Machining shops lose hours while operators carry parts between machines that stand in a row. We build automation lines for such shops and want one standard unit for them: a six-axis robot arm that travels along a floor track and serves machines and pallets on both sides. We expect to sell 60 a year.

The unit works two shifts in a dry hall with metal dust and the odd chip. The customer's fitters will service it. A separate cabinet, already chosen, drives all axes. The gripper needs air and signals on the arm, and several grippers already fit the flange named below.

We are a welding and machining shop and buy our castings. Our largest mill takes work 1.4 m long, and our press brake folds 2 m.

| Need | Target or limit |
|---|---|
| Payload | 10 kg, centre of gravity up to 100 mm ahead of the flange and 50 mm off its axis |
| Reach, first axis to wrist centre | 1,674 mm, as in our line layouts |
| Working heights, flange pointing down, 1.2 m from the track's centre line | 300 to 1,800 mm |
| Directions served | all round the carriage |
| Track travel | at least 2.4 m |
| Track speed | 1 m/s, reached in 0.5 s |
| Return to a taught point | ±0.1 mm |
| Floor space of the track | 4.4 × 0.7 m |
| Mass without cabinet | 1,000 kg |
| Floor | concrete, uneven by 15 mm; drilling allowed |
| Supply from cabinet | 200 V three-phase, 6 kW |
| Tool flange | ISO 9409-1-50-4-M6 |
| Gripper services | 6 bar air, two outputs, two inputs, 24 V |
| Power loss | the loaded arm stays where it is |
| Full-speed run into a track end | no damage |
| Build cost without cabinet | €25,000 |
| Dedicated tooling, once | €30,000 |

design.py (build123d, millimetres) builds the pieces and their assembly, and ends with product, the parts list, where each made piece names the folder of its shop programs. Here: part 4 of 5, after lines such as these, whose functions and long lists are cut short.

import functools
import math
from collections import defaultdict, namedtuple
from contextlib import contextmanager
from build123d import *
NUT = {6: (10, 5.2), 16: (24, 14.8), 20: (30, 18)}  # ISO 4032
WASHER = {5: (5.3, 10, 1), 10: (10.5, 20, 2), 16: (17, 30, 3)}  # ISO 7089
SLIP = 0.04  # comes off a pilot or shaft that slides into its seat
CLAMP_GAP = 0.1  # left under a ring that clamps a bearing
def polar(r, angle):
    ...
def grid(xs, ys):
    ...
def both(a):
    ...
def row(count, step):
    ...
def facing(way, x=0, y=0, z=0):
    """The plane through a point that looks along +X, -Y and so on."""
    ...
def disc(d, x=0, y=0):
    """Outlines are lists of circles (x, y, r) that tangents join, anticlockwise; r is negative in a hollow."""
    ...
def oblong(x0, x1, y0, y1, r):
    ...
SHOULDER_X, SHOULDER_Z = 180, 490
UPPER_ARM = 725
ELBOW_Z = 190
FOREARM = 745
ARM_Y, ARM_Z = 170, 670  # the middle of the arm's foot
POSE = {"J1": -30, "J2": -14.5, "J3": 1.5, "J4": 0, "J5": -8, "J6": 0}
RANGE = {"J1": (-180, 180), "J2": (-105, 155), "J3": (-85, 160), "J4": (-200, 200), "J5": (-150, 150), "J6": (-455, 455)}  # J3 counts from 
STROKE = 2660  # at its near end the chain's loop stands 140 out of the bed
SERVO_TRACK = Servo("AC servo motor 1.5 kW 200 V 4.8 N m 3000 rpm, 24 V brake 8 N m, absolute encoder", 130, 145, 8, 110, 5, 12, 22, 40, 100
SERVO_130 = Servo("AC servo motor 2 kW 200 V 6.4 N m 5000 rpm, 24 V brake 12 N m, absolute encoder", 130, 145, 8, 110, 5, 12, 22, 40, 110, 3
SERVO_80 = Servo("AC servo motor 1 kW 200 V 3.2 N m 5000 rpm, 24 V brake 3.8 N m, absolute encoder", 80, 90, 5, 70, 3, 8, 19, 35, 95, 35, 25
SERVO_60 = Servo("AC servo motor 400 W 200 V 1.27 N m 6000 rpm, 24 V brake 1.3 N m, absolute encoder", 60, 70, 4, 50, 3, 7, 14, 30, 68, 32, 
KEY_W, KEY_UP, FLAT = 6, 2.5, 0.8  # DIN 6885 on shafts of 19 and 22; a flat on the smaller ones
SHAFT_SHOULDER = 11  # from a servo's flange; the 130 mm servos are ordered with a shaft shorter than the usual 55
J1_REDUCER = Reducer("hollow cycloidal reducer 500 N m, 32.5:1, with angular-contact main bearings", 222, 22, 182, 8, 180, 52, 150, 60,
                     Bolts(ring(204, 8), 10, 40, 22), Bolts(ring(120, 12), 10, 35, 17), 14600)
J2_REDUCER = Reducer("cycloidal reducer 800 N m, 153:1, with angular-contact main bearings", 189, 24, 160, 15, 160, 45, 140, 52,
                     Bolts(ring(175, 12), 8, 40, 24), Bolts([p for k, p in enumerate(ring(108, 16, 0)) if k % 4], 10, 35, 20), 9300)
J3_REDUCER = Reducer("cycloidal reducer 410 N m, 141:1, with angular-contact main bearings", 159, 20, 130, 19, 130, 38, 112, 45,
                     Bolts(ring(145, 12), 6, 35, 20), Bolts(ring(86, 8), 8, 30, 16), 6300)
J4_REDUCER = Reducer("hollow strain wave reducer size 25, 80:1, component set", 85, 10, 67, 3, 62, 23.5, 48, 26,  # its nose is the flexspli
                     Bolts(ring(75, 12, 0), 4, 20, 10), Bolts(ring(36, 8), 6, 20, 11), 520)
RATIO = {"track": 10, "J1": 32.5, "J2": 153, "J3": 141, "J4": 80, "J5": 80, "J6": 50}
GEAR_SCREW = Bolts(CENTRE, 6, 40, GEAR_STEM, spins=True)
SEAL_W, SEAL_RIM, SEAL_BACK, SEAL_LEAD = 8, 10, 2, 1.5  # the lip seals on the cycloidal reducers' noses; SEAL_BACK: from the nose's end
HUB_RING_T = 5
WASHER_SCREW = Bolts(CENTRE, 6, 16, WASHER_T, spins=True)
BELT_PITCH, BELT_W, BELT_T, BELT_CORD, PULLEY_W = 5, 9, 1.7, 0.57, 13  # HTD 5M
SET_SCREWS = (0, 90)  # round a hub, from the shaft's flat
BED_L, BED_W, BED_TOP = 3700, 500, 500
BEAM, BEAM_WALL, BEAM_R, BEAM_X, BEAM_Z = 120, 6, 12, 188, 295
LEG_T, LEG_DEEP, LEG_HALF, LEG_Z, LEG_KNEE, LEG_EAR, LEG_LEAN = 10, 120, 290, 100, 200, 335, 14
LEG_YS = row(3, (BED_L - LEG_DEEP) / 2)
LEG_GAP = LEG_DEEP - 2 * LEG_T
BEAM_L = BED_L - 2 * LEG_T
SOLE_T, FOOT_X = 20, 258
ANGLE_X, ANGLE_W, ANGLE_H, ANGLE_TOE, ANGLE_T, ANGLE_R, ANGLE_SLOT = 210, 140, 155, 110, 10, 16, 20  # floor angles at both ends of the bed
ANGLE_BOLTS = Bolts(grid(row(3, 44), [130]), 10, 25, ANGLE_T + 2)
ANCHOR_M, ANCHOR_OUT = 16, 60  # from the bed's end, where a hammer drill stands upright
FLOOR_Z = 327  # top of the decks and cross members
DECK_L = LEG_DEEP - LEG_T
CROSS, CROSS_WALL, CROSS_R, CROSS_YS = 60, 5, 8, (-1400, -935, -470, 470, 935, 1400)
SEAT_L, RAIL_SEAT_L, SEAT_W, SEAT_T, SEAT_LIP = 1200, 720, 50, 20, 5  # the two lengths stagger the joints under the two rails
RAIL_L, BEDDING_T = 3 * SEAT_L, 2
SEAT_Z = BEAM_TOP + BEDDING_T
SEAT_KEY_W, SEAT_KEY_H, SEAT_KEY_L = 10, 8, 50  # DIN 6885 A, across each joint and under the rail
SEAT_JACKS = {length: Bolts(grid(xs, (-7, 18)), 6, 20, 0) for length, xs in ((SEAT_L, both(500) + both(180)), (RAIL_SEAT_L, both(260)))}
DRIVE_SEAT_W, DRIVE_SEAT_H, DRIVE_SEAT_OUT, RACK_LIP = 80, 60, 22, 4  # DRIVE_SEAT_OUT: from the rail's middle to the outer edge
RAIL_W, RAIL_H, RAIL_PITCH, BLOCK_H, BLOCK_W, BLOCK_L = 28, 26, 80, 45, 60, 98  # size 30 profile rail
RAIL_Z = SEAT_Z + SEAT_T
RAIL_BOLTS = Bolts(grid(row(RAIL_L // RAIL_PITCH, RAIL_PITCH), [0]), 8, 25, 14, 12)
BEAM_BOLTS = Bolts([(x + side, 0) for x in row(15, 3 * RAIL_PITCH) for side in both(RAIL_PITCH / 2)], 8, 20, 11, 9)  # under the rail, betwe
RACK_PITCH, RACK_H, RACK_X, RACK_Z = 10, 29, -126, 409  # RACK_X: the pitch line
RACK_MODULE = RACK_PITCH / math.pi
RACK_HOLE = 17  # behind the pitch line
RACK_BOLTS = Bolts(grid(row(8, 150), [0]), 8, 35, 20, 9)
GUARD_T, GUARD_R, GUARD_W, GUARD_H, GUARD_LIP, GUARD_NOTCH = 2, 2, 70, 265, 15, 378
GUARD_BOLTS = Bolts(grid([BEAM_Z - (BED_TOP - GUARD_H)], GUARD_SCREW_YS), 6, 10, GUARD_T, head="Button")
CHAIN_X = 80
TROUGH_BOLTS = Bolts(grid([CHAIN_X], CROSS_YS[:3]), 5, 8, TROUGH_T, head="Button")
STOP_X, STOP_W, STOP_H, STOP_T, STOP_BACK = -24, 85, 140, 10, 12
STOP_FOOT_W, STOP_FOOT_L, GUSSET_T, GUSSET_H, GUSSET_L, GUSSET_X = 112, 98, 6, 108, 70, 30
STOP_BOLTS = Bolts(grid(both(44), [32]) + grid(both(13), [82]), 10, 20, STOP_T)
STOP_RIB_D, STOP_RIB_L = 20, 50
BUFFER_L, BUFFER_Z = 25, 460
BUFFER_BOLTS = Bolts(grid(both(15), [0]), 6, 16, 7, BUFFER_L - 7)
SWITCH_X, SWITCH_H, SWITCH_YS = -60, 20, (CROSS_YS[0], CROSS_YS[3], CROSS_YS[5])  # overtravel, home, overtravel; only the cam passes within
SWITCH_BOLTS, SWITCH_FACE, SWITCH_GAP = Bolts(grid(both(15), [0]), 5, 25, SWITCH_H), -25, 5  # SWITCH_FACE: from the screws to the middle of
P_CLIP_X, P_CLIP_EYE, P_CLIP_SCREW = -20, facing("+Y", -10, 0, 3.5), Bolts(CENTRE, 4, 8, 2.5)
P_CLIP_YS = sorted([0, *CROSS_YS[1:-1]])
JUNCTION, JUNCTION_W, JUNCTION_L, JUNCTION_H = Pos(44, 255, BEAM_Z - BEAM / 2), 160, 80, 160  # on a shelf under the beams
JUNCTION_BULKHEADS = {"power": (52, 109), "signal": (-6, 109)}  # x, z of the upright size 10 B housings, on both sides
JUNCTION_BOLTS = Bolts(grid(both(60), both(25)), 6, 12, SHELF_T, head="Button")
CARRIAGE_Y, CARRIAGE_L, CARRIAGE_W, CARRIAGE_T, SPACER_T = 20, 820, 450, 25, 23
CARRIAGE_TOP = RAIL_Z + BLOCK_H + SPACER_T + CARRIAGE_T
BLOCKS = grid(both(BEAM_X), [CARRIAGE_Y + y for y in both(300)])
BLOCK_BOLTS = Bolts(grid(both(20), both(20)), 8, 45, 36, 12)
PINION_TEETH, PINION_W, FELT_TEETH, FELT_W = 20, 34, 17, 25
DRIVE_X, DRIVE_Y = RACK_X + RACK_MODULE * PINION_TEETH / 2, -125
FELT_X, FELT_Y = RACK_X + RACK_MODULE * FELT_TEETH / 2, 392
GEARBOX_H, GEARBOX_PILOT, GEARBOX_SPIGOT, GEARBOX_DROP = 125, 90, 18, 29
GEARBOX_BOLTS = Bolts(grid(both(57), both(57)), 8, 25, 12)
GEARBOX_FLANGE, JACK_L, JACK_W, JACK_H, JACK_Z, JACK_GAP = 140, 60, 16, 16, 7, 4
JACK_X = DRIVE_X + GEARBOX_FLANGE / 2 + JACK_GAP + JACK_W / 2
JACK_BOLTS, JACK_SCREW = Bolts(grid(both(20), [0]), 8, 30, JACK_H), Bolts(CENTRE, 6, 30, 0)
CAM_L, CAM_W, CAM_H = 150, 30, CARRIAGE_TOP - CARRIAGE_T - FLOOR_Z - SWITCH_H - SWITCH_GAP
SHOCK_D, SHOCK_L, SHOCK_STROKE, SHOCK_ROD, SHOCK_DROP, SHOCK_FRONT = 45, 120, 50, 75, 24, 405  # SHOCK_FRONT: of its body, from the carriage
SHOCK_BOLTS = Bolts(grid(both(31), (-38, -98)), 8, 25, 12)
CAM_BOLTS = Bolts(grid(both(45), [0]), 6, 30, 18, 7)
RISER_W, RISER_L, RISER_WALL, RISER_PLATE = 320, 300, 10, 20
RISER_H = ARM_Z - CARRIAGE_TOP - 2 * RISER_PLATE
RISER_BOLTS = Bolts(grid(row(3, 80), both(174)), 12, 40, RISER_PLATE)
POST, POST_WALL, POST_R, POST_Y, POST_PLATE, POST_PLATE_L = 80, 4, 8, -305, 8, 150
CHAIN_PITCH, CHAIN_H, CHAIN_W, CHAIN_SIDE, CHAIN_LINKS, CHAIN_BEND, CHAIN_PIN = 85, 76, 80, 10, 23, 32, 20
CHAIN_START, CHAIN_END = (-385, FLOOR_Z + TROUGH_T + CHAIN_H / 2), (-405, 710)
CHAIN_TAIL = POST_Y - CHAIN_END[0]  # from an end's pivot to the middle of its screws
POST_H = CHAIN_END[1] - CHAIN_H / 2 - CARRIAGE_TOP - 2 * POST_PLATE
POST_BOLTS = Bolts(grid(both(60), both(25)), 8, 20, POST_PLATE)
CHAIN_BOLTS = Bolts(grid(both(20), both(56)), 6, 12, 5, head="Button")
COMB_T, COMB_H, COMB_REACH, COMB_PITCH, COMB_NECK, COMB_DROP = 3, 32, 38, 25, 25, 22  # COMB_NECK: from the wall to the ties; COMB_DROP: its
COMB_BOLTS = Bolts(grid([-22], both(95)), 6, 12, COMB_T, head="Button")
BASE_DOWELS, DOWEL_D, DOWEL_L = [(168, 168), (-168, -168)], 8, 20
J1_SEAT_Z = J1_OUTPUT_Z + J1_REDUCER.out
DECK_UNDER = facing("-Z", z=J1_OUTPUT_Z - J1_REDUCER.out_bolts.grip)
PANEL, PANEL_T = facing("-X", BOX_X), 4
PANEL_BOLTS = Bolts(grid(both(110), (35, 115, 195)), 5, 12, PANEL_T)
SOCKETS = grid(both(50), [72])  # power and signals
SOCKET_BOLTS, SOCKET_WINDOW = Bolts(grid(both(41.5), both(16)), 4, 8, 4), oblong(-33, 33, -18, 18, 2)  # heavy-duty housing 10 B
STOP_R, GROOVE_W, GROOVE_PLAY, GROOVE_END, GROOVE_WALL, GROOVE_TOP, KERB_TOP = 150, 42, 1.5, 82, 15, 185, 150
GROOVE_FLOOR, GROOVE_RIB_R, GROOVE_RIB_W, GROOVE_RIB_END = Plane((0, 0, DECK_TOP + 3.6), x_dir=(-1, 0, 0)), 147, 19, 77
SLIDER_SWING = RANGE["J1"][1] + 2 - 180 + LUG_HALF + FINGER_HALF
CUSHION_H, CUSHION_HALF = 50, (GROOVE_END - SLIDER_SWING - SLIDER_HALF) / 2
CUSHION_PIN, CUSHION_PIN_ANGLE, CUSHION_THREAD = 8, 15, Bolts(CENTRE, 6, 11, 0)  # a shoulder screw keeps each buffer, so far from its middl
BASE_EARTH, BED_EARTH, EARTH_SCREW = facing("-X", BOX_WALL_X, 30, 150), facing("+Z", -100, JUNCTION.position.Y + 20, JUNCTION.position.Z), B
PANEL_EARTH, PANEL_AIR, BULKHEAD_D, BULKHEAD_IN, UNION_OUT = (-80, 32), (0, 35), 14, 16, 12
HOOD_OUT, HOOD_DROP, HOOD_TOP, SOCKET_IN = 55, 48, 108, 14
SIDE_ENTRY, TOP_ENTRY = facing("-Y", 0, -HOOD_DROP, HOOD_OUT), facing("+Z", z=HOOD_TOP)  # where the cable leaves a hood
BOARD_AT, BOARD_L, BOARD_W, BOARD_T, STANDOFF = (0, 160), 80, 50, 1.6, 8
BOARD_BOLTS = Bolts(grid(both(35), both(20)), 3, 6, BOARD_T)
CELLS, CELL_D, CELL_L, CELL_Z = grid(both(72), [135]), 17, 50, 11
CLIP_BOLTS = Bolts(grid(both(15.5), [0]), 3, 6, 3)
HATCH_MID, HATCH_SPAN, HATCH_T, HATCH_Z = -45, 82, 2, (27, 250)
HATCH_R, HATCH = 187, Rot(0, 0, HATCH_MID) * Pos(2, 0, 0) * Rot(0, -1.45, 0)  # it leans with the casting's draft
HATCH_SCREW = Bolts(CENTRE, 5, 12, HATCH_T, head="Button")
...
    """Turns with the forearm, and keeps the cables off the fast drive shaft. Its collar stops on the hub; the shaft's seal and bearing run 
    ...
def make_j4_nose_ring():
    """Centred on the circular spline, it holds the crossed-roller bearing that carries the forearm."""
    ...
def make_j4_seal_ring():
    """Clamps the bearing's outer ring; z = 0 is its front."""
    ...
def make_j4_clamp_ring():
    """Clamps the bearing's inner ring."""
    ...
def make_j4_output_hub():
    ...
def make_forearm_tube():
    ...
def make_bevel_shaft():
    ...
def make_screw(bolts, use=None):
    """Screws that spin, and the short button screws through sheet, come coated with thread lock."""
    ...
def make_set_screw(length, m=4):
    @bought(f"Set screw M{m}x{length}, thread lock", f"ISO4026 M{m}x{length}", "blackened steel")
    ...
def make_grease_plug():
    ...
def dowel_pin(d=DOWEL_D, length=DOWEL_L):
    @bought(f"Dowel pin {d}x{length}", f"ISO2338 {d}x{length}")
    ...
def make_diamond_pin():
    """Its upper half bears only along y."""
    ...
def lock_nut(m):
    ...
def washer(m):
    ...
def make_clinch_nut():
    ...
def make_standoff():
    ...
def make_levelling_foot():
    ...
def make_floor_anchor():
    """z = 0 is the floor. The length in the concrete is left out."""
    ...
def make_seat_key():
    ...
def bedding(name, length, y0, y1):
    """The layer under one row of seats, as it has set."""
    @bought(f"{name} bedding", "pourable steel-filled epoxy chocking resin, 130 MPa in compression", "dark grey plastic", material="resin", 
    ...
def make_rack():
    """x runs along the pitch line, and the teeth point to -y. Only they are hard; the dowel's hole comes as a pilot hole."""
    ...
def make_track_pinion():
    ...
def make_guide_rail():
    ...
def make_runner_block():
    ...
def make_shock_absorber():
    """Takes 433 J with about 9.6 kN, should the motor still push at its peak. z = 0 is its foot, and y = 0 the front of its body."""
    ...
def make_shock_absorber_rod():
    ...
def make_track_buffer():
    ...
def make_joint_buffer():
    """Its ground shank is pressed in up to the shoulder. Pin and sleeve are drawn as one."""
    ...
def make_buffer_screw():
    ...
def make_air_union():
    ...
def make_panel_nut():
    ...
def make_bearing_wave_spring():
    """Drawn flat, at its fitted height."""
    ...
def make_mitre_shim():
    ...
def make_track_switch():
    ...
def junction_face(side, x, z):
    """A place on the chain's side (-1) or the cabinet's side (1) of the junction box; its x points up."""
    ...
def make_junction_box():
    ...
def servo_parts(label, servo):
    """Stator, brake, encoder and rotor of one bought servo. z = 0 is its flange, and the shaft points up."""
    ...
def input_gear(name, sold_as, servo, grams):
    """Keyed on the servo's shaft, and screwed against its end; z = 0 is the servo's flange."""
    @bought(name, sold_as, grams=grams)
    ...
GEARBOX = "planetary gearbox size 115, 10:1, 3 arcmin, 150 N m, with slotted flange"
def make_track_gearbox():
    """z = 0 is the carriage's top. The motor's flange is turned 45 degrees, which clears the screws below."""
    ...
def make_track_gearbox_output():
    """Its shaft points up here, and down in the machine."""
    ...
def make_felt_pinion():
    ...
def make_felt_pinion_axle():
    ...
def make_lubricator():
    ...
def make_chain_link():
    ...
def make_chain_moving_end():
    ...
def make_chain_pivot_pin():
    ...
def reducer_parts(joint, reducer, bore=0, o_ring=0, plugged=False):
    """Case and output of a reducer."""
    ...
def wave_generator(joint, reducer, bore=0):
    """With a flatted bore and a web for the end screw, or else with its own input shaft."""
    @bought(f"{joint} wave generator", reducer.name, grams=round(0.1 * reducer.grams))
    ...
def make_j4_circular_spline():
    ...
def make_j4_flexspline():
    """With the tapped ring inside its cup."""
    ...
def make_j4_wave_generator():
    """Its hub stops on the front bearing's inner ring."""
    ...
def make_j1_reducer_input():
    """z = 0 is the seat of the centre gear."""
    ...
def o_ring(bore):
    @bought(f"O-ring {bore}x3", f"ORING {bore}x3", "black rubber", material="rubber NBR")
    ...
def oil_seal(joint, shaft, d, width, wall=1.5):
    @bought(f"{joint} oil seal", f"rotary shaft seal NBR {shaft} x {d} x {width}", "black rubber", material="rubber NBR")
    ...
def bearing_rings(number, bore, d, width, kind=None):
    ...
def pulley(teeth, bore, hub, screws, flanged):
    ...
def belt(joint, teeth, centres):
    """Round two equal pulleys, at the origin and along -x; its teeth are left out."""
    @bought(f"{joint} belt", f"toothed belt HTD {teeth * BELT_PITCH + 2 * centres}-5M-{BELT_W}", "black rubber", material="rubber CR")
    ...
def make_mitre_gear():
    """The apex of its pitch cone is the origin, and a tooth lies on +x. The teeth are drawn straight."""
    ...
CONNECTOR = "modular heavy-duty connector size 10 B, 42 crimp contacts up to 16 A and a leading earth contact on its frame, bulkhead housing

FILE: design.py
@bought("Panel socket", CONNECTOR, "grey paint", material="aluminium A380", grams=190)
def make_panel_socket():
    with BuildPart() as socket:
        put_on(prism(Plane.XY, oblong(-46.5, 46.5, -21.5, 21.5, 4), 0, SOCKET_BOLTS.grip), prism(Plane.XY, oblong(-36, 36, -21, 21, 5), 0, 28), prism(Plane.XY, oblong(-32, 32, -17, 17, 2), -SOCKET_IN, 0))
        cleared(facing("+Z", z=SOCKET_BOLTS.grip), SOCKET_BOLTS)
    return socket.part


def plug_hood(entry):
    """One round cable enters it. The M32 gland seals and grips from 14 to 21 mm, and clamps the screen all round."""
    with BuildPart() as hood:
        add(drafted(facing("+Z", z=28), oblong(-36.5, 36.5, -21.5, 21.5, 9), 54, r_up=6))
        put_on(rod(36, -HOOD_DROP, 0, entry), entry * hexagon(41, -28, -14))
    return hood.part


@bought("Plug hood", CONNECTOR, "black paint", material="aluminium A380", grams=260)
def make_plug_hood():
    return plug_hood(SIDE_ENTRY)


@bought("Top-entry plug hood", CONNECTOR, "black paint", material="aluminium A380", grams=260)
def make_top_entry_plug_hood():
    return plug_hood(TOP_ENTRY)


@bought("Backup cell", "lithium cell ER17505 3.6 V 3.6 Ah with leads", "#2b6fc4 plastic", material="steel", grams=26)
def make_backup_cell():
    with BuildPart() as cell:
        add(rod(CELL_D, *both(CELL_L / 2), facing("+Y", z=CELL_Z)))
        fillet(cell.edges().filter_by(GeomType.CIRCLE), 1)
    return cell.part


@bought("Cell clip", "nylon clip for a 17 mm cell", "black plastic", material="PA6", grams=5)
def make_cell_clip():
    with BuildPart() as clip:
        put_on(block(-20, 20, -10, 10, 0, CLIP_BOLTS.grip), rod(CELL_D + 4, -10, 10, facing("+Y", z=CELL_Z)))
        take(rod(CELL_D, -11, 11, facing("+Y", z=CELL_Z)), block(-7, 7, -11, 11, CELL_Z, 30))
        cleared(facing("+Z", z=CLIP_BOLTS.grip), CLIP_BOLTS)
    return clip.part


@bought("Cable clip", "nylon P-clip for a 4.5 mm cable", "black plastic", material="PA6", grams=1)
def make_cable_clip():
    with BuildPart() as clip:
        put_on(block(-11, 5, -5, 5, 0, P_CLIP_SCREW.grip), rod(6.8, -5, 5, P_CLIP_EYE))
        take(rod(4.5, -6, 6, P_CLIP_EYE))
        cleared(facing("+Z", z=P_CLIP_SCREW.grip), P_CLIP_SCREW)
    return clip.part


@bought("Cable pad", "self-adhesive EPDM pad 12 x 24 x 2.5", "black rubber", material="rubber EPDM")
def make_cable_pad():
    """Keeps a twisting bundle off its bracket's cut edge."""
    with BuildPart() as pad:
        add(prism(Plane.XY, oblong(-6, 6, -12, 12, 2), 0, TIE_PAD))
    return pad.part


@bought("Guide bush", f"ribbed push-in nylon cable bush for a {GUIDE_BORE} mm bore", "black plastic", material="PA6", grams=1)
def make_guide_bush():
    """Its ribs are left out."""
    bore, rim = GUIDE_BORE, GUIDE_COLLAR
    with BuildPart() as bush:
        add(spun([(bore - 1.6, -6), (bore + SLIP, -6), (bore + SLIP, 0), (rim, 0), (rim, 1.5), (bore + 1, 1.5), (bore - 1.6, 0.2)]))
    return bush.part


@bought("Conduit gland", "split flanged gland for two-part corrugated conduit of 20 bore", "black plastic", material="PA6", grams=20)
def make_conduit_gland():
    """It closes round the finished harness; its two halves are drawn as one."""
    with BuildPart() as gland:
        put_on(prism(Plane.XY, [(-22, 0, 6), (0, -1, 18), (22, 0, 6), (0, 1, 18)], 0, GLAND_BOLTS.grip), drafted(Plane.XY, disc(CONDUIT_D + 8), GLAND_L, r_up=2))
        Hole(CONDUIT_D / 2)
        cleared(facing("+Z", z=GLAND_BOLTS.grip), GLAND_BOLTS)
    return gland.part


@bought("Conduit clamp", "split clamp for corrugated conduit of 20 bore", "black plastic", material="PA6", grams=25)
def make_conduit_clamp():
    """Its two halves are drawn as one."""
    with BuildPart() as clamp:
        add(drafted(Plane.XY, oblong(-12, 12, -29, 29, 8), CLAMP_H, r_up=2))
        take(rod(CONDUIT_D, -15, 15, facing("+X", z=CLAMP_H / 2)))
        cleared(facing("+Z", z=CLAMP_H), CLAMP_BOLTS, CLAMP_H)
    return clamp.part


# ================================================================ where the links stand
BASE = Pos(0, ARM_Y, ARM_Z) * Rot(0, 0, -90)
TURRET = BASE * Rot(0, 0, POSE["J1"])
UPPER = TURRET * Pos(SHOULDER_X, 0, SHOULDER_Z) * Rot(0, POSE["J2"] - 90, 0)
ELBOW = UPPER * Pos(UPPER_ARM, 0, 0) * Rot(0, 90 - POSE["J3"], 0)
FORE = ELBOW * Pos(0, 0, ELBOW_Z) * Rot(POSE["J4"], 0, 0)
FORK = FORE * Pos(FOREARM, 0, 0)
WRIST = FORK * Rot(0, -POSE["J5"], 0)
HAND = WRIST * Rot(POSE["J6"], 0, 0)
ALONG_BED, ALONG_X, FLIP = Rot(0, 0, 90), facing("+X").location, Rot(180, 0, 0)
CARRIAGE = Pos(0, 0, CARRIAGE_TOP)

# ================================================================ putting it together, in order
PLACES, BODIES, JOINS, JOINTS, COUPLES, STEPS = defaultdict(list), defaultdict(list), [], [], [], [[]]
SERVOS, TIES, CLAMPS, CONNECTORS, STOPS, FOLLOWERS = {}, {}, {}, {}, [], []


def on(frame, plane, z=0):
    return frame * plane.location * Pos(0, 0, z)


def point(frame, x=0, y=0, z=0):
    return [round(v, 4) for v in (frame * Pos(x, y, z)).position]


def way_of(frame, x=0, y=0, z=1):
    return [round(v, 7) for v in (frame * Pos(x, y, z)).position - frame.position]


def place(make, body, at):
    PLACES[make.piece].append(at)
    BODIES[body].append(f"{make.piece}-{len(PLACES[make.piece])}")
    return BODIES[body][-1]


def step(names, way, travel):
    STEPS[-1].append({"put": names, "from": way, "travel": travel})


def join(name, how, *others):
    JOINS.extend([name, other, how] for other in others)


def fit(make, body, at, travel=40, way=None, weld=(), press=()):
    """Puts one copy on along its own z (from below if travel is negative), or from the way given."""
    name = place(make, body, at)
    step([name], way or way_of(at, z=math.copysign(1, travel)), abs(travel))
    join(name, "weld", *weld)
    join(name, "press", *press)
    return name


def screw(bolts, body, at, singly=False, well=0):
    """Drives the screws of a joint whose face is at, with z toward their heads."""
    names = [place(make_screw(bolts), body, at * Pos(x, y, bolts.grip)) for x, y in bolts.points]
    for some in [[name] for name in names] if singly else [names]:
        step(some, way_of(at), bolts.length + bolts.sink + well + 2)


def screw_on_washers(bolts, body, at, singly=False):
    """The grip includes the washer."""
    names = [place(washer(bolts.m), body, at * Pos(x, y, bolts.grip - WASHER[bolts.m][2])) for x, y in bolts.points]
    for some in [[name] for name in names] if singly else [names]:
        step(some, way_of(at), bolts.length + 2)
    screw(bolts, body, at, singly)


def dowel(points, body, at, into, travel=40):
    """A round pin locates, and a diamond pin opposite clocks."""
    line = Vector(points[1]) - Vector(points[0])
    for make, (x, y) in zip((dowel_pin(), make_diamond_pin), points):
        fit(make, body, at * Pos(x, y, -DOWEL_L / 2) * Rot(0, 0, math.degrees(math.atan2(line.Y, line.X))), travel, press=[into])


@contextmanager
def group(name, way, travel):
    STEPS.append([])
    yield
    steps = STEPS.pop()
    STEPS[-1].append({"group": name, "steps": [{"put": steps[0]["put"]}, *steps[1:]]})
    step([f"@{name}"], way, travel)


def hinge(name, parent, body, at):
    JOINTS.append({"name": name, "type": "hinge", "on": parent, "moves": body, "at": point(at), "axis": way_of(at)})
    if name in RANGE:
        JOINTS[-1]["range"] = [end - POSE[name] for end in RANGE[name]]


def spinning(body, parent, at, drive, between, **how):
    """A rotor, gear or shaft on a hinge of its own, which follows another joint."""
    hinge(body, parent, body, at)
    COUPLES.append({"follows": body, "drive": drive, "between": between, **how})


def servo_on(joint, servo, body, at, phase=0):
    *fixed, rotor = servo_parts("Track servo" if servo is SERVO_TRACK else f"Servo {servo.square}", servo)
    names = [place(make, body, at) for make in fixed] + [place(rotor, f"{joint} rotor", at * Rot(0, 0, phase))]
    step(names, way_of(at, z=-1), 50)
    SERVOS[joint] = dict(zip(("stator", "brake", "encoder", "rotor"), names), at=at, servo=servo)


def pinion_on(make, body, at, width):
    name = fit(make, body, at)
    fit(make_shaft_end_washer, body, at * Pos(0, 0, width), 10)
    screw(WASHER_SCREW, body, at * Pos(0, 0, width))
    return name


def set_screws(body, at, shaft, z, length, angles=SET_SCREWS):
    for angle in angles:
        fit(make_set_screw(length), body, on(at * Rot(0, 0, angle), facing("+X", shaft / 2 - FLAT * (angle == 0) + length, 0, z)), 12)


def pulley_on(teeth, bore, body, at, shaft, hub=0, screws=SET_SCREWS, flanged=True):
    """Retaining compound fills the fit and carries the reversing torque."""
    name = fit(pulley(teeth, bore, hub, screws, flanged), body, at, 25)
    join(name, "glue", shaft)
    set_screws(body, at, bore, PULLEY_W / 2, 6, screws)
    return name


def bulkhead(make, body, at, wall):
    fit(make, body, at, 20)
    fit(make_panel_nut, body, at * Pos(0, 0, -wall) * FLIP, 15)


def connector(label, makes, body, at):
    """A heavy-duty bulkhead housing, with the hood that is plugged on it."""
    CONNECTORS[label] = [place(make, body, at) for make in makes], at
    step(CONNECTORS[label][0], way_of(at), 30)
    screw(SOCKET_BOLTS, body, at)


def nose_seal(joint, reducer, body, seat, housing):
    """Its open side faces the grease, which leaves the main bearing at the nose's end."""
    fit(oil_seal(joint, reducer.nose, reducer.nose + 2 * SEAL_RIM, SEAL_W), body, seat * Pos(0, 0, reducer.nose_l - SEAL_BACK) * FLIP, 120, press=[housing])


def hub_on(make_ring, reducer, seat):
    bolts = reducer.out_bolts
    fit(make_ring, "upper arm", seat * Pos(0, 0, reducer.out + bolts.grip))
    screw(bolts._replace(length=bolts.length + HUB_RING_T, grip=bolts.grip + HUB_RING_T), "upper arm", seat * Pos(0, 0, reducer.out))


def belt_on(joint, teeth, centres, body, at):
    """With the motor slid in, the belt is hooked between the driven pulley's flanges, which guide it, and slips sideways onto the motor's plain pulley."""
    name = place(belt(joint, teeth, centres), body, at)
    STEPS[-1].append({"put": [name], "in_place": "wound"})
    return name


def bearing_on(size, outer_body, inner_body, at, travel):
    names = [place(make, body, at) for make, body in zip(bearing_rings(*size), (outer_body, inner_body))]
    step(names, way_of(at, z=math.copysign(1, travel)), abs(travel))
    return names


def plug_ports(joint, body, frame):
    for plane in GREASE_PORTS[joint]:
        fit(make_grease_plug, body, on(frame, plane), 15)


def tie_bracket(label, body, at):
    make, height, t = {"base": (make_j1_tie_bracket, J1_TIE_H, TIE_T), "waist": (make_j1_cable_mast, MAST_H, MAST_T)}.get(label, (make_tie_bracket, TIE_H, TIE_T))
    with group(f"{label} tie bracket", way_of(at), 20):
        TIES[label] = fit(make, body, at), at * Pos(TIE_REACH + TIE_PAD, 0, height - TIE_NOTCH)
        join(fit(make_cable_pad, body, on(at, facing("+X", TIE_REACH, 0, height - TIE_NOTCH))), "glue", TIES[label][0])
    screw(TIE_BOLTS._replace(length=TIE_BOLTS.length - TIE_T + t, grip=t), body, at)


UP, DOWN = [0, 0, 1], [0, 0, -1]


def weld_bed():
    """MAG fillet welds, in a jig. Nothing is machined on the welded frame."""
    middle = fit(make_leg_sole, "bed", Pos(0, 0, LEG_Z))
    upright = lambda make, y, way, weld: fit(make, "bed", facing("-Y", y=y + LEG_T / 2).location, 130, way, weld)
    plates = {0: [upright(make_leg_plate, s * (LEG_GAP + LEG_T) / 2, [0, s, 0], [middle]) for s in both(1)]}
    beams = [fit(make_long_beam, "bed", Rot(0, 0, turn) * Pos(BEAM_X, 0, BEAM_Z) * ALONG_BED, 130, weld=plates[0]) for turn in (0, 180)]
    for y in CROSS_YS:
        fit(make_cross_member, "bed", Pos(0, y, FLOOR_Z - CROSS / 2), 130, weld=beams)
    for s in both(1):
        plates[s] = [upright(make_leg_plate, s * (BED_L / 2 - LEG_DEEP + LEG_T / 2), DOWN, beams), upright(make_end_plate, s * (BED_L - LEG_T) / 2, [0, s, 0], beams)]
        fit(make_leg_sole, "bed", Pos(0, LEG_YS[s + 1], LEG_Z), -40, weld=plates[s])
        fit(make_end_deck, "bed", Pos(0, s * (BEAM_L - DECK_L) / 2, FLOOR_Z - LEG_T / 2) * Rot(90 + 90 * s, 0, 0), 80, UP, beams + plates[s])
    fit(make_middle_deck, "bed", Pos(0, 0, FLOOR_Z - LEG_T / 2), 80, weld=beams)
    fit(make_box_shelf, "bed", JUNCTION * Pos(-JUNCTION.position.X, 0), -40, weld=beams)
    for s in (-1, 0, 1):
        for side in both(1):
            at = Plane((side * LEG_HALF, LEG_YS[s + 1], LEG_KNEE), x_dir=UP, z_dir=(-side, 0, 0)).location * Rot(0, -LEG_LEAN, 0)
            fit(make_leg_side, "bed", at, -60, weld=plates[s])


def lay_rails():
    """The frame is longer than the mill, so the seats are finished as loose bars. Keys line up their shoulders and set their spacing. On the levelled frame each row is
    set to 0.03 on its jack screws, against the lightly drawn, waxed hold-down screws; resin is poured under it, and the screws are tightened once it has set"""
    for make, beam, turn, length, out, width in ((make_drive_seat, "Long beam-2", 180, SEAT_L, DRIVE_SEAT_OUT, BEAM / 2 - BEAM_R), (make_rail_seat, "Long beam-1", 0, RAIL_SEAT_L, SEAT_W / 2, SEAT_W / 2)):
        line, jacks, seats = Rot(0, 0, turn) * Pos(BEAM_X, 0, SEAT_Z) * ALONG_BED, SEAT_JACKS[length], []
        for x in row(RAIL_L // length, length):
            seats.append(fit(make, "bed", line * Pos(x, 0)))
            step([place(make_set_screw(jacks.length, jacks.m), "bed", line * Pos(x + u, v, jacks.length - BEDDING_T)) for u, v in jacks.points], UP, 30)
            screw(within(BEAM_BOLTS, length), "bed", line * Pos(x, 0))
        step([place(make_seat_key, "bed", line * Pos(x, 0, SEAT_T - SEAT_KEY_H - 0.2)) for x in row(len(seats) - 1, length)], UP, 20)
        resin = place(bedding(make.piece, length, -out, width), "bed", line * Pos(0, 0, -BEDDING_T))
        STEPS[-1].append({"put": [resin], "in_place": "poured"})
        join(resin, "glue", beam, *seats)
    for x in both(BEAM_X):
        rail = Pos(x, 0, RAIL_Z) * ALONG_BED
        fit(make_guide_rail, "bed", rail)
        screw(RAIL_BOLTS, "bed", rail)
    for k, y in enumerate(row(3, SEAT_L)):
        rack = Pos(RACK_X, y, RACK_Z) * ALONG_BED
        fit(make_rack, "bed", rack)
        screw(RACK_BOLTS, "bed", rack * Pos(0, RACK_HOLE))
        fit(dowel_pin(), "bed", rack * Pos(0, RACK_HOLE, -DOWEL_L / 2), press=[f"Drive seat-{3 - k}"])  # drilled and reamed once a gauge rack has set the pitch across the joint


def anchor_bed():
    """On site, after levelling: the floor is drilled through the angles."""
    for turn, x in grid((0, 180), both(ANGLE_X)):
        end = Rot(0, 0, turn) * Pos(x, -BED_L / 2)
        angle = fit(make_floor_angle, "bed", on(end, Plane((0, 0, ANGLE_H), x_dir=DOWN, z_dir=(0, -1, 0))))
        screw_on_washers(ANGLE_BOLTS, "bed", on(end, facing("-Y")))
        join(fit(make_floor_anchor, "bed", end * Pos(0, -ANCHOR_OUT), 140), "rests", angle)


def fit_out_bed():
    for x, y in grid(both(FOOT_X), LEG_YS):
        with group(f"foot {len(PLACES['Levelling foot']) + 1}", DOWN, 70):
            fit(make_levelling_foot, "bed", Pos(x, y, 0))
            fit(lock_nut(20), "bed", Pos(x, y, LEG_Z - NUT[20][1]), 90)
    lay_rails()
    with group("trough", UP, 130):
        trough = fit(make_chain_trough, "bed", Pos(CHAIN_X, 0, FLOOR_Z))
        for x, y in shifted(CHAIN_BOLTS, [(CHAIN_X, CHAIN_START[0] + CHAIN_TAIL)]).points:
            fit(make_clinch_nut, "bed", Pos(x, y, FLOOR_Z) * FLIP, 10, press=[trough])
    screw(TROUGH_BOLTS, "bed", Pos(0, 0, FLOOR_Z))
    for y in SWITCH_YS:
        switch = Pos(SWITCH_X, y, FLOOR_Z) * Rot(0, 0, 180 * (y > 0))
        fit(make_track_switch, "bed", switch, 130)
        screw(SWITCH_BOLTS, "bed", switch)
    with group("junction box", UP, 270):
        fit(make_junction_box, "bed", JUNCTION)
        for side, makes in ((-1, (make_panel_socket, make_top_entry_plug_hood)), (1, [make_panel_socket])):
            for use, at in JUNCTION_BULKHEADS.items():
                connector(use if side < 0 else f"cabinet {use}", makes, "bed", on(JUNCTION, junction_face(side, *at)))
    screw(JUNCTION_BOLTS, "bed", JUNCTION * FLIP)
    fit(make_screw(EARTH_SCREW, "Earth"), "bed", BED_EARTH.offset(EARTH_SCREW.grip).location, 130)
    for y in P_CLIP_YS:
        clip = Pos(P_CLIP_X, y, FLOOR_Z)
        CLAMPS[y] = fit(make_cable_clip, "bed", clip, 130), on(clip, P_CLIP_EYE)
        screw(P_CLIP_SCREW, "bed", clip)


def on_rack(x, y, teeth):
    """Turns a pinion so that its teeth mesh."""
    return Pos(x, y, CARRIAGE_TOP) * Rot(0, 0, 180 + 360 * (y / RACK_PITCH + 0.5) / teeth)

def shock_absorber(name, at):
    parts = [place(make_shock_absorber, "carriage", at), place(make_shock_absorber_rod, name, at)]
    step(parts, DOWN, 20)
    screw(SHOCK_BOLTS, "carriage", at)
    JOINTS.append({"name": name, "type": "slide", "on": "carriage", "moves": name, "at": point(at, z=SHOCK_DROP), "axis": way_of(at, 0, -1, 0), "range": [0, SHOCK_STROKE], "holds_by": "load"})
    STOPS.extend({"joint": name, "at": end, "between": parts} for end in (0, SHOCK_STROKE))


def build_carriage():
    JOINTS.append({"name": "track", "type": "slide", "on": "bed", "moves": "carriage", "at": [BEAM_X, CARRIAGE_Y, RAIL_Z + RAIL_H / 2], "axis": [0, 1, 0],
                   "range": [end - CARRIAGE_Y for end in both(STROKE / 2)]})
    for x, y in BLOCKS:
        fit(make_runner_block, "carriage", Pos(x, y, RAIL_Z) * ALONG_BED, BED_L / 2 + 60 - abs(y), [0, math.copysign(1, y), 0])
        fit(make_block_spacer, "carriage", Pos(x, y, RAIL_Z + BLOCK_H) * ALONG_BED)
    felt = on_rack(FELT_X, FELT_Y, FELT_TEETH) * Pos(0, 0, -CARRIAGE_T - FELT_W - 9)
    with group("carriage", UP, 120):
        fit(make_carriage_plate, "carriage", CARRIAGE)
        cam = CARRIAGE * Pos(SWITCH_X, CARRIAGE_Y, -CARRIAGE_T) * ALONG_BED
        fit(make_switch_cam, "carriage", cam * facing("+X", CAM_H / 2).location.inverse(), 20, DOWN)
        screw(CAM_BOLTS, "carriage", cam)
        step([place(make_felt_pinion_axle, "carriage", felt), place(make_felt_pinion, "felt pinion", felt)], DOWN, 20)
        for end, turn in (("near", 0), ("far", 180)):
            shock_absorber(f"{end} shock absorber", CARRIAGE * Pos(STOP_X, CARRIAGE_Y, -CARRIAGE_T) * Rot(0, 0, turn) * FLIP * Pos(0, SHOCK_FRONT))
    screw(shifted(BLOCK_BOLTS, BLOCKS), "carriage", Pos(0, 0, RAIL_Z + BLOCK_H))
    spinning("felt pinion", "carriage", felt, "track", ["Felt pinion-1", "Rack-2"], ratio=360 / (math.pi * RACK_MODULE * FELT_TEETH))  # it runs in all three racks

    gearbox, output = CARRIAGE * Pos(DRIVE_X, DRIVE_Y), on_rack(DRIVE_X, DRIVE_Y, PINION_TEETH) * FLIP
    motor = gearbox * Pos(0, 0, GEARBOX_H) * Rot(0, 0, 135) * FLIP
    with group("track drive", UP, 120):
        sun = place(input_gear("Track gearbox sun", GEARBOX, SERVO_TRACK, 300), "track rotor", motor)
        step([place(make_track_gearbox, "carriage", gearbox), place(make_track_gearbox_output, "track pinion", output), sun], UP, 0)
        pinion = pinion_on(make_track_pinion, "track pinion", output * Pos(0, 0, GEARBOX_DROP), PINION_W)
        servo_on("track", SERVO_TRACK, "carriage", motor)
        screw(servo_bolts(SERVO_TRACK), "carriage", motor * FLIP)
    screw(GEARBOX_BOLTS, "carriage", gearbox)
    jack, flange_edge = CARRIAGE * Pos(JACK_X, DRIVE_Y) * ALONG_BED, on(gearbox, facing("+X", GEARBOX_FLANGE / 2, 0, JACK_Z))
    fit(make_jack_block, "carriage", jack)
    screw(JACK_BOLTS, "carriage", jack)
    with group("jack screw", way_of(flange_edge), 30):
        fit(make_screw(JACK_SCREW), "carriage", flange_edge * Pos(0, 0, JACK_SCREW.length))
        fit(lock_nut(JACK_SCREW.m), "carriage", flange_edge * Pos(0, 0, JACK_GAP + JACK_W), -35)
    spinning("track pinion", "carriage", gearbox, "track", [pinion, "Rack-2"], ratio=360 / (math.pi * RACK_MODULE * PINION_TEETH))  # it runs in all three racks
    spinning("track rotor", "carriage", motor * FLIP, "track pinion", [sun, "Track gearbox output-1"], ratio=RATIO["track"], unit=True)

    riser = CARRIAGE * Pos(0, ARM_Y)
    with group("riser", UP, 60):
        foot, walls = fit(make_riser_foot, "carriage", riser), []
        for turn, half in ((90, RISER_W / 2), (270, RISER_W / 2), (0, RISER_L / 2), (180, RISER_L / 2)):
            at = on(riser * Rot(0, 0, turn), facing("-Y", 0, RISER_WALL - half, RISER_PLATE + RISER_H / 2))
            walls.append(fit(make_riser_wall, "carriage", at, weld=[foot] + walls[:2] * (len(walls) > 1)))
        top = fit(make_riser_top, "carriage", Pos(0, ARM_Y, ARM_Z), weld=walls)
    screw(RISER_BOLTS, "carriage", riser)
    for end, side in (("front", -1), ("rear", 1)):
        at = on(riser, Plane((0, side * RISER_L / 2, RISER_PLATE + RISER_H / 2 - COMB_DROP), x_dir=UP, z_dir=(0, side, 0)))
        TIES[end] = fit(make_cable_comb, "carriage", at, 20), at * Pos(0, 0, COMB_NECK)
        screw(COMB_BOLTS, "carriage", at)
    dowel(BASE_DOWELS, "carriage", BASE, top)
    fit(make_lubricator, "carriage", CARRIAGE * Pos(FELT_X, FELT_Y), 20)
    post = CARRIAGE * Pos(CHAIN_X, POST_Y)
    with group("chain post", [1, 0, 0], 20):
        foot = fit(make_post_foot, "carriage", post)
        tube = fit(make_chain_post, "carriage", post * Pos(0, 0, POST_PLATE + POST_H / 2) * Rot(0, 90, 0), way=UP, weld=[foot])
        fit(make_post_head, "carriage", post * Pos(0, 0, POST_PLATE + POST_H), weld=[tube])
    screw(POST_BOLTS, "carriage", post)


def fit_stops_and_guards():
    for s in both(1):
        stop = Pos(STOP_X, s * BED_L / 2, FLOOR_Z) * Rot(0, 0, 90 + 90 * s)
        with group("far stop" if s > 0 else "near stop", UP, 130):
            foot = fit(make_stop_foot, "bed", stop)
            upright = fit(make_stop_upright, "bed", on(stop, facing("-Y", 0, STOP_BACK + STOP_T, STOP_T)), way=UP, weld=[foot])
            for side in both(1):
                gusset = fit(make_stop_gusset, "bed", on(stop, facing("+X", side * GUSSET_X, STOP_BACK + STOP_T, STOP_T)), 150, UP, [foot, upright])
                corner = facing("-Y", side * (GUSSET_X + (GUSSET_T + STOP_RIB_D) / 2), STOP_BACK + STOP_T + GUSSET_L, STOP_T + STOP_RIB_D / 2)
                fit(make_stop_rib, "bed", on(stop, corner), 150, UP, [foot, gusset])
        screw(STOP_BOLTS, "bed", stop)
        buffer = on(stop, facing("+Y", 0, STOP_BACK + STOP_T, BUFFER_Z - FLOOR_Z))
        fit(make_track_buffer, "bed", buffer)
        screw(BUFFER_BOLTS, "bed", buffer)
    for turn in (0, 180):
        side = Rot(0, 0, turn)
        guard = on(side, Plane((BED_W / 2, 0, BED_TOP - GUARD_H), x_dir=UP, z_dir=(-1, 0, 0)))
        for make, s in ((make_right_side_guard, 1), (make_left_side_guard, -1)):
            with group(f"guard {len(PLACES['Guard cap']) + 1}", way_of(guard, z=-1), 120):
                name = fit(make, "bed", guard)
                cap = on(side, facing("-Y", (BED_W - GUARD_W) / 2, s * (BED_L - GUARD_T) / 2 + GUARD_T / 2, GUARD_NOTCH))
                fit(make_guard_cap, "bed", cap, -20 * s, weld=[name])
            screw(GUARD_BOLTS._replace(points=[(x, -s * y) for x, y in GUARD_BOLTS.points]), "bed", guard * Pos(0, 0, GUARD_T) * FLIP)


def root(f, low, high):
    for _ in range(45):
        middle = (low + high) / 2
        low, high = (middle, high) if f(middle) > 0 else (low, middle)
    return middle


@functools.cache
def chain_headings(travel=0):
    """The heading of each link, from -y over the top to +y: flat in the trough, round the bend, and up a slight slope to the post."""
    headings = lambda flat, slope: [max(0, min(CHAIN_BEND * (k - flat), slope if k < CHAIN_LINKS - 1 else 179)) for k in range(CHAIN_LINKS)]
    reach = lambda hs, i: CHAIN_START[i] + sum(polar(CHAIN_PITCH, 180 - h)[i] for h in hs)
    level = lambda flat: headings(flat, root(lambda slope: reach(headings(flat, slope), 1) - CHAIN_END[1], 140, 180))
    return level(root(lambda flat: reach(level(flat), 0) - CHAIN_END[0] - travel, -1, CHAIN_LINKS - 6))


def chain_frames():
    y, z = CHAIN_START
    frames = []
    for heading in chain_headings() + [180]:
        frames.append(Pos(CHAIN_X, y, z) * Rot(180 - heading, 0, 0))
        y, z = (a + b for a, b in zip((y, z), polar(CHAIN_PITCH, 180 - heading)))
    return frames


def chain_bends(travel=0):
    headings = chain_headings(travel)
    return [b - a for a, b in zip([0] + headings, headings)]


def lay_chain():
    body, before = "bed", "Chain fixed end-1"
    for k, (at, bend) in enumerate(zip(chain_frames(), chain_bends() + [0]), 1):
        last = k > CHAIN_LINKS
        link = fit(make_chain_moving_end if last else make_chain_link, "carriage" if last else f"chain link {k}", at, 80, way_of(at, 0, 1, 0))
        pins = [place(make_chain_pivot_pin, body, on(at, facing(way), CHAIN_W / 2)) for way in ("+X", "-X")]
        for pin, s in zip(pins, (1, -1)):
            step([pin], [s, 0, 0], CHAIN_SIDE + 1)
            join(pin, "press", before)  # the chain comes with its barbed pins snapped in
        if not last:
            JOINTS.append({"name": f"chain {k}", "type": "hinge", "on": body, "moves": f"chain link {k}", "at": point(at), "axis": [-1, 0, 0], "limp": True,
                           "range": [round(end - bend, 1) for end in (-8 * (k > 1), CHAIN_BEND + 5)]})
        body, before = f"chain link {k}", link


def fit_j1_stop():
    """The slider's greased tongue runs in its slot, and the waist plate keeps it there."""
    floor = on(BASE, GROOVE_FLOOR)
    slider = fit(make_j1_stop_slider, "J1 stop", floor, 130)
    for side, way_up in ((-1, Pos(0, 0, CUSHION_H) * FLIP), (1, Pos(0, 0, 0))):
        middle = floor * Rot(0, 0, side * (GROOVE_END - CUSHION_HALF))
        buffer = fit(make_j1_buffer, "carriage", middle * way_up, 130, UP)
        fit(make_buffer_screw, "carriage", middle * Pos(*polar(STOP_R, side * CUSHION_PIN_ANGLE), CUSHION_H), 140)
        STOPS.append({"joint": "J1 stop", "at": side * SLIDER_SWING, "between": [slider, buffer]})
    JOINTS.append({"name": "J1 stop", "type": "hinge", "on": "carriage", "moves": "J1 stop", "at": point(floor), "axis": UP, "range": list(both(SLIDER_SWING))})
    FOLLOWERS.append({"joint": "J1 stop", "between": [slider, "Waist plate-1"], "pushed": True})


def build_base():
    base = fit(make_base, "carriage", BASE)
    fit_j1_stop()
    fit(make_screw(EARTH_SCREW, "Earth"), "carriage", on(BASE, BASE_EARTH, EARTH_SCREW.grip), 80)
    seat, wheel, top = on(BASE, facing("-Z", z=J1_SEAT_Z)), TURRET * Pos(0, 0, J1_WHEEL_Z), TURRET * Pos(0, 0, WAIST_Z)
    turned_seat = on(TURRET, facing("-Z", z=J1_SEAT_Z))
    case, output = reducer_parts("J1", J1_REDUCER, 66, 80)
    nose_seal("J1", J1_REDUCER, "carriage", seat, base)
    plug_ports("J1 outlet", "carriage", BASE)
    with group("J1 gear case", UP, 140):
        names = [place(case, "turret", turned_seat), place(output, "carriage", seat), place(make_j1_reducer_input, "J1 gear", wheel)]
        step(names, UP, 0)
        gear = fit(make_j1_centre_gear, "J1 gear", wheel)
        screw(WHEEL_BOLTS, "J1 gear", wheel)
        plate = fit(make_waist_plate, "turret", TURRET, 60)
        screw(J1_REDUCER.case_bolts, "turret", turned_seat)
        plug_ports("J1", "turret", TURRET)
        fit(o_ring(80), "carriage", seat * Pos(0, 0, J1_REDUCER.out - 1.2), 10)
    screw(J1_REDUCER.out_bolts, "carriage", seat * Pos(0, 0, J1_REDUCER.out))
    fit(o_ring(TUBE_D - 1), "carriage", on(BASE, DECK_UNDER, -1.5), 130)
    fit(make_j1_cable_tube, "carriage", BASE * Pos(DECK_UNDER.origin), -260)
    screw(TUBE_BOLTS, "carriage", on(BASE, DECK_UNDER))
    tie_bracket("base", "carriage", on(BASE, DECK_UNDER, TUBE_FLANGE_T) * Pos(J1_TIE_X, 0) * Rot(0, 0, 180))
    fit(oil_seal("Cable tube", TUBE_D, 65, 8), "turret", top * Pos(0, 0, -8), press=[plate])
    tie_bracket("waist", "turret", top * Pos(J1_TIE_X, 0) * Rot(0, 0, 180))
    motor = on(TURRET, J1_MOTOR) * FLIP
    with group("J1 motor", UP, 80):
        servo_on("J1", SERVO_130, "turret", motor, phase=180 / J1_PINION)
        pinion = pinion_on(make_j1_pinion, "J1 rotor", motor * Pos(0, 0, SHAFT_SHOULDER) * Rot(0, 0, 180 / J1_PINION), J1_PINION_W)
    screw(servo_bolts(SERVO_130), "turret", motor * FLIP)
    dowel(TURRET_DOWELS, "turret", top, plate)
    fit(make_turret, "turret", TURRET, 220)
    screw(TURRET_BOLTS, "turret", top)
    fit(make_base_hatch, "carriage", BASE * HATCH, 120, way_of(BASE, *polar(1, HATCH_MID), 0))
    for plane in hatch_screw_planes():
        screw(HATCH_SCREW, "carriage", on(BASE * HATCH, plane))
    hinge("J1", "carriage", "turret", BASE * Pos(0, 0, J1_SEAT_Z - 30))
    spinning("J1 gear", "turret", wheel, "J1", [names[2], names[1]], ratio=RATIO["J1"], unit=True)
    spinning("J1 rotor", "turret", motor * FLIP, "J1 gear", [pinion, gear], ratio=-J1_WHEEL / J1_PINION)


def clamp_conduit():
    """The split glands and clamps close round the arm harness once it is threaded."""
    for body, at in (("turret", on(TURRET, TURRET_GLAND)), ("elbow", on(ELBOW, ELBOW_GLAND))):
        CLAMPS[body] = fit(make_conduit_gland, body, at), at * Pos(0, 0, GLAND_L / 2)
        screw(GLAND_BOLTS, body, at)
    side = on(UPPER, ARM_SIDE)
    for label, x in zip(("low", "high"), CLAMP_XS):
        CLAMPS[label] = fit(make_conduit_clamp, "upper arm", side * Pos(x, 0, LID_T)), on(side, facing("+X", x, 0, LID_T + CLAMP_H / 2))
        screw(CLAMP_BOLTS, "upper arm", side * Pos(x, 0))


def build_panel():
    panel = on(BASE, PANEL)
    with group("connector panel", way_of(panel), 60):
        plate = fit(make_connector_panel, "carriage", panel)
        bulkhead(make_air_union, "carriage", panel * Pos(*PANEL_AIR, PANEL_T), PANEL_T)
        fit(make_screw(EARTH_SCREW, "Earth"), "carriage", panel * Pos(*PANEL_EARTH, -EARTH_SCREW.grip) * FLIP, 20)
        for x, y in shifted(BOARD_BOLTS, [BOARD_AT]).points:
            fit(make_standoff, "carriage", panel * Pos(x, y, PANEL_T) * FLIP, -15, press=[plate])
        board = panel * Pos(*BOARD_AT, PANEL_T - STANDOFF) * Rot(0, 180, 0)
        fit(make_encoder_battery_board, "carriage", board)
        screw(BOARD_BOLTS, "carriage", board)
        for use, (x, y) in zip(JUNCTION_BULKHEADS, SOCKETS):
            connector(f"robot {use}", (make_panel_socket, make_plug_hood), "carriage", panel * Pos(x, y, PANEL_T))
        for x, y in CELLS:
            at = panel * Pos(x, y) * Rot(0, 180, 0)
            clip = fit(make_cell_clip, "carriage", at)
            screw(CLIP_BOLTS, "carriage", at)
            join(fit(make_backup_cell, "carriage", at, 50, way_of(at, 0, 1, 0)), "clamp", clip)
    screw(PANEL_BOLTS, "carriage", panel)


def cycloidal_drive(joint, reducer, servo, body, seat, output_seat, motor, ring_bore):
    """A reducer on its housing, and the servo that drives it from behind. The output belongs to the upper arm."""
    case, output = reducer_parts(joint, reducer, 38, ring_bore)
    names = [place(case, body, seat), place(output, "upper arm", output_seat)]
    step(names, way_of(seat), 40)
    screw(reducer.case_bolts, body, seat)
    fit(o_ring(ring_bore), "upper arm", output_seat * Pos(0, 0, reducer.out - 1.2), 10)
    with group(f"{joint} motor", way_of(motor, z=-1), 220):
        servo_on(joint, servo, body, motor)
        gear = fit(input_gear(f"{joint} input gear", reducer.name, servo, 280), f"{joint} rotor", motor, 50)
        screw(GEAR_SCREW, f"{joint} rotor", motor * Pos(0, 0, servo.shaft_l))
    screw(servo_bolts(servo), body, motor * FLIP)
    spinning(f"{joint} rotor", body, motor, joint, [gear, names[1]], ratio=-RATIO[joint], unit=True)


def joint_buffer(body, at, casting):
    fit(make_joint_buffer, body, at, 50, press=[casting])


def build_upper_arm():
    hubs = [on(UPPER, facing("-Y", x, JOINT_Y)) for x in (0, UPPER_ARM)]
    hinge("J2", "turret", "upper arm", hubs[0] * Pos(0, 0, 30) * FLIP)
    hinge("J3", "upper arm", "elbow", hubs[1] * Pos(0, 0, 28))
    cycloidal_drive("J2", J2_REDUCER, SERVO_130, "turret", on(TURRET, J2_SEAT), hubs[0], on(TURRET, J2_MOTOR) * Rot(0, 0, 90) * FLIP, 80)
    joint_buffer("turret", on(TURRET, J2_BUFFER), "Turret-1")
    plug_ports("J2", "turret", TURRET)
    side = on(UPPER, ARM_SIDE)
    with group("upper arm", way_of(hubs[0]), 80):
        arm = fit(make_upper_arm, "upper arm", UPPER)
        for joint, reducer, hub in zip(("J2", "J3"), (J2_REDUCER, J3_REDUCER), hubs):
            nose_seal(joint, reducer, "upper arm", hub, arm)
        plug_ports("hub outlets", "upper arm", UPPER)
        fit(make_upper_arm_lid, "upper arm", side)
        screw(LID_BOLTS, "upper arm", side)
    hub_on(make_shoulder_hub_ring, J2_REDUCER, hubs[0])
    with group("elbow", way_of(hubs[1], z=-1), 80):
        fit(make_elbow_housing, "elbow", ELBOW)
        cycloidal_drive("J3", J3_REDUCER, SERVO_80, "elbow", on(ELBOW, J3_SEAT), hubs[1], on(ELBOW, J3_MOTOR) * Rot(0, 0, -90) * FLIP, 60)
        joint_buffer("elbow", on(ELBOW, J3_BUFFER), "Elbow housing-1")
        for joint in ("J3", "J4"):
            plug_ports(joint, "elbow", ELBOW)
    hub_on(make_elbow_hub_ring, J3_REDUCER, hubs[1])
    for make, plane, bolts in ((make_shoulder_hub_cap, J2_CAP, J2_CAP_BOLTS), (make_elbow_hub_cap, J3_CAP, J3_CAP_BOLTS)):
        fit(make, "upper arm", on(UPPER, plane))
        screw(bolts, "upper arm", on(UPPER, plane))


def strain_wave(joint, reducer, bodies, frames, travel, bore=0):
    """Puts case, output and wave generator in together."""
    makes = [*reducer_parts(joint, reducer, plugged=bool(bore)), wave_generator(joint, reducer, bore)]
    names = [place(*part) for part in zip(makes, bodies, frames)]
    step(names, way_of(frames[0], z=math.copysign(1, travel)), abs(travel))
    spinning(bodies[2], bodies[0], frames[0], joint, [names[2], names[1]], ratio=-RATIO[joint], unit=True)
    return names


def build_forearm():
    axis, turned_axis, ledge, seat = ELBOW * Pos(0, 0, ELBOW_Z) * ALONG_X, FORE * ALONG_X, on(ELBOW, J4_LEDGE), on(ELBOW, J4_SEAT)
    hinge("J4", "elbow", "forearm", seat * Pos(0, 0, 30))
    slide, pulleys, retainer = ledge * Pos(0, -J4_CENTRES), Pos(0, 0, J4_PLATE_T + 3), ledge * Pos(0, 0, J4_PLATE_T + CLAMP_GAP)
    motor = slide * Pos(0, 0, -SLIDE_T)
    dowel(J4_PLATE_DOWELS, "elbow", ledge, "Elbow housing-1", 90)
    with group("J4 drive", way_of(ledge), 280):
        plate = fit(make_j4_motor_plate, "elbow", ledge)
        outer, inner = bearing_on(J4_BEARING, "elbow", "J4 shaft", retainer * Pos(0, 0, -J4_BEARING[3]), 20)
        join(outer, "press", plate)
        fit(make_j4_bearing_retainer, "elbow", retainer)
        screw(J4_RETAINER_BOLTS, "elbow", retainer)
        shaft = fit(make_j4_drive_shaft, "J4 shaft", axis, press=[inner])
        with group("J4 motor", way_of(motor, z=-1), 40):
            fit(make_j4_motor_slide, "elbow", motor)
            servo_on("J4", SERVO_60, "elbow", motor)
            screw(J4_MOTOR_BOLTS, "elbow", motor * FLIP)
        screw_on_washers(SLIDE_BOLTS, "elbow", slide)  # reached through the back cover
        tie_bracket("elbow", "elbow", ledge * Pos(*J4_TIE, J4_PLATE_T) * Rot(0, 0, 90))
        wheels = [pulley_on(J4_PULLEY, SERVO_60.shaft, "J4 rotor", slide * pulleys, SERVOS["J4"]["rotor"], screws=[0], flanged=False),
                  pulley_on(J4_PULLEY, J4_SHAFT_D, "J4 shaft", ledge * pulleys * Rot(0, 0, 180), shaft, 3 - CLAMP_GAP, [0])]
        band = belt_on("J4", J4_PULLEY, J4_CENTRES, "elbow", ledge * pulleys * Rot(0, 0, 90))
    screw(J4_PLATE_BOLTS, "elbow", ledge)
    _, inner = bearing_on(J4_BEARING, "elbow", "J4 shaft", axis * Pos(0, 0, J4_FRONT_X), 40)  # the shaft's rear end is backed while this and the wave generator are pressed on
    lip = axis * Pos(0, 0, J4_SHAFT_X[1] - GUIDE_BEARING[3] + GUIDE_SEAL_W) * FLIP  # its open side faces the grease in the flexspline's cup
    fit(oil_seal("J4 guide", GUIDE_D, GUIDE_BEARING[2], GUIDE_SEAL_W, 0.9), "J4 shaft", lip, -20, press=[shaft])
    gears = [place(make_j4_circular_spline, "elbow", seat), place(make_j4_flexspline, "forearm", turned_axis * Pos(0, 0, NOSE_X)), place(make_j4_wave_generator, "J4 shaft", seat)]
    step(gears, way_of(seat), 40)
    join(shaft, "press", inner, gears[2])
    join(shaft, "glue", gears[2])  # retaining compound in the light press holds the wave generator against its own thrust
    outer, _ = bearing_on(GUIDE_BEARING, "J4 shaft", "forearm", axis * Pos(0, 0, J4_SHAFT_X[0]), -50)
    join(outer, "press", shaft)
    spinning("J4 shaft", "elbow", seat, "J4", [gears[2], gears[1]], ratio=-RATIO["J4"], unit=True)
    spinning("J4 rotor", "elbow", motor * FLIP, "J4 shaft", wheels, belt=band)
    screw(J4_REDUCER.case_bolts, "elbow", seat)
    fit(make_j4_nose_ring, "elbow", seat, 60)
    screw(NOSE_BOLTS, "elbow", seat)
    plug_ports("J4 outlet", "elbow", seat)
    with group("J4 hub", way_of(seat), 60):
        hub = fit(make_j4_output_hub, "forearm", turned_axis)
        with group("J4 seal", way_of(seat, z=-1), 40):
            cover = fit(make_j4_seal_ring, "elbow", seat * Pos(0, 0, NOSE_L))
            fit(oil_seal("J4", HUB_NECK, 110, 8), "elbow", axis * Pos(0, 0, HUB_X), press=[cover])
        _, inner = bearing_on(("RB8016", ROLLER_BORE, ROLLER_D, ROLLER_W, "crossed-roller bearing"), "elbow", "forearm", axis * Pos(0, 0, ROLLER_X), -30)
        join(inner, "press", hub)
        clamp = turned_axis * Pos(0, 0, ROLLER_X) * FLIP
        fit(make_j4_clamp_ring, "forearm", clamp)
        screw(ROLLER_BOLTS, "forearm", clamp)
    screw(SEAL_RING_BOLTS, "elbow", seat * Pos(0, 0, NOSE_L - SEAL_RING_BOLTS.grip))
    fit(dowel_pin(CLOCK_D, CLOCK_L), "forearm", turned_axis * Pos(CLOCK_R, 0, TUBE_X - CLOCK_L / 2), press=[hub])
    screw(J4_REDUCER.out_bolts, "forearm", turned_axis * Pos(0, 0, NOSE_X + J4_REDUCER.out))
    join(fit(make_j4_cable_guide, "forearm", turned_axis, 290), "glue", hub)  # the retaining compound sets with the guide's rear end in its bearing
    for way, x in (("-X", GUIDE_X), ("+X", TUBE_X)):
        fit(make_guide_bush, "forearm", on(FORE, facing(way, x)), press=["J4 cable guide-1"])
    fit(make_forearm_tube, "forearm", turned_axis * Pos(0, 0, TUBE_X))
    screw(FOREARM_BOLTS, "forearm", turned_axis * Pos(0, 0, TUBE_X), singly=True)

def bevel_cartridge(make, body, at, phase):
    """A housing with a bevel shaft in two bearings, and the mitre gear on its inner end."""
    fit(make, "wrist", at)
    turned_at = at * Rot(0, 0, phase)
    with group(f"{body} bearings", way_of(at), 60):
        shaft = fit(make_bevel_shaft, body, turned_at)
        for station, travel in zip(BEARING_STATIONS, (-35, 35)):
            _, inner = bearing_on((6900, 10, 22, 6), "wrist", body, at * Pos(0, 0, station), travel)
            join(inner, "press", shaft)
    fit(make_bearing_wave_spring, "wrist", at * Pos(0, 0, TRUNNION_OUT - SPRING_H), 25)
    fit(make_mitre_shim, body, at * Pos(0, 0, MITRE_BACK - MITRE_SHIM), -25)
    gear = fit(make_mitre_gear, body, turned_at, -25)
    join(gear, "glue", shaft)  # retaining compound, once the shim is chosen
    set_screws(body, turned_at, 8, MITRE_SCREW, 8)
    return gear
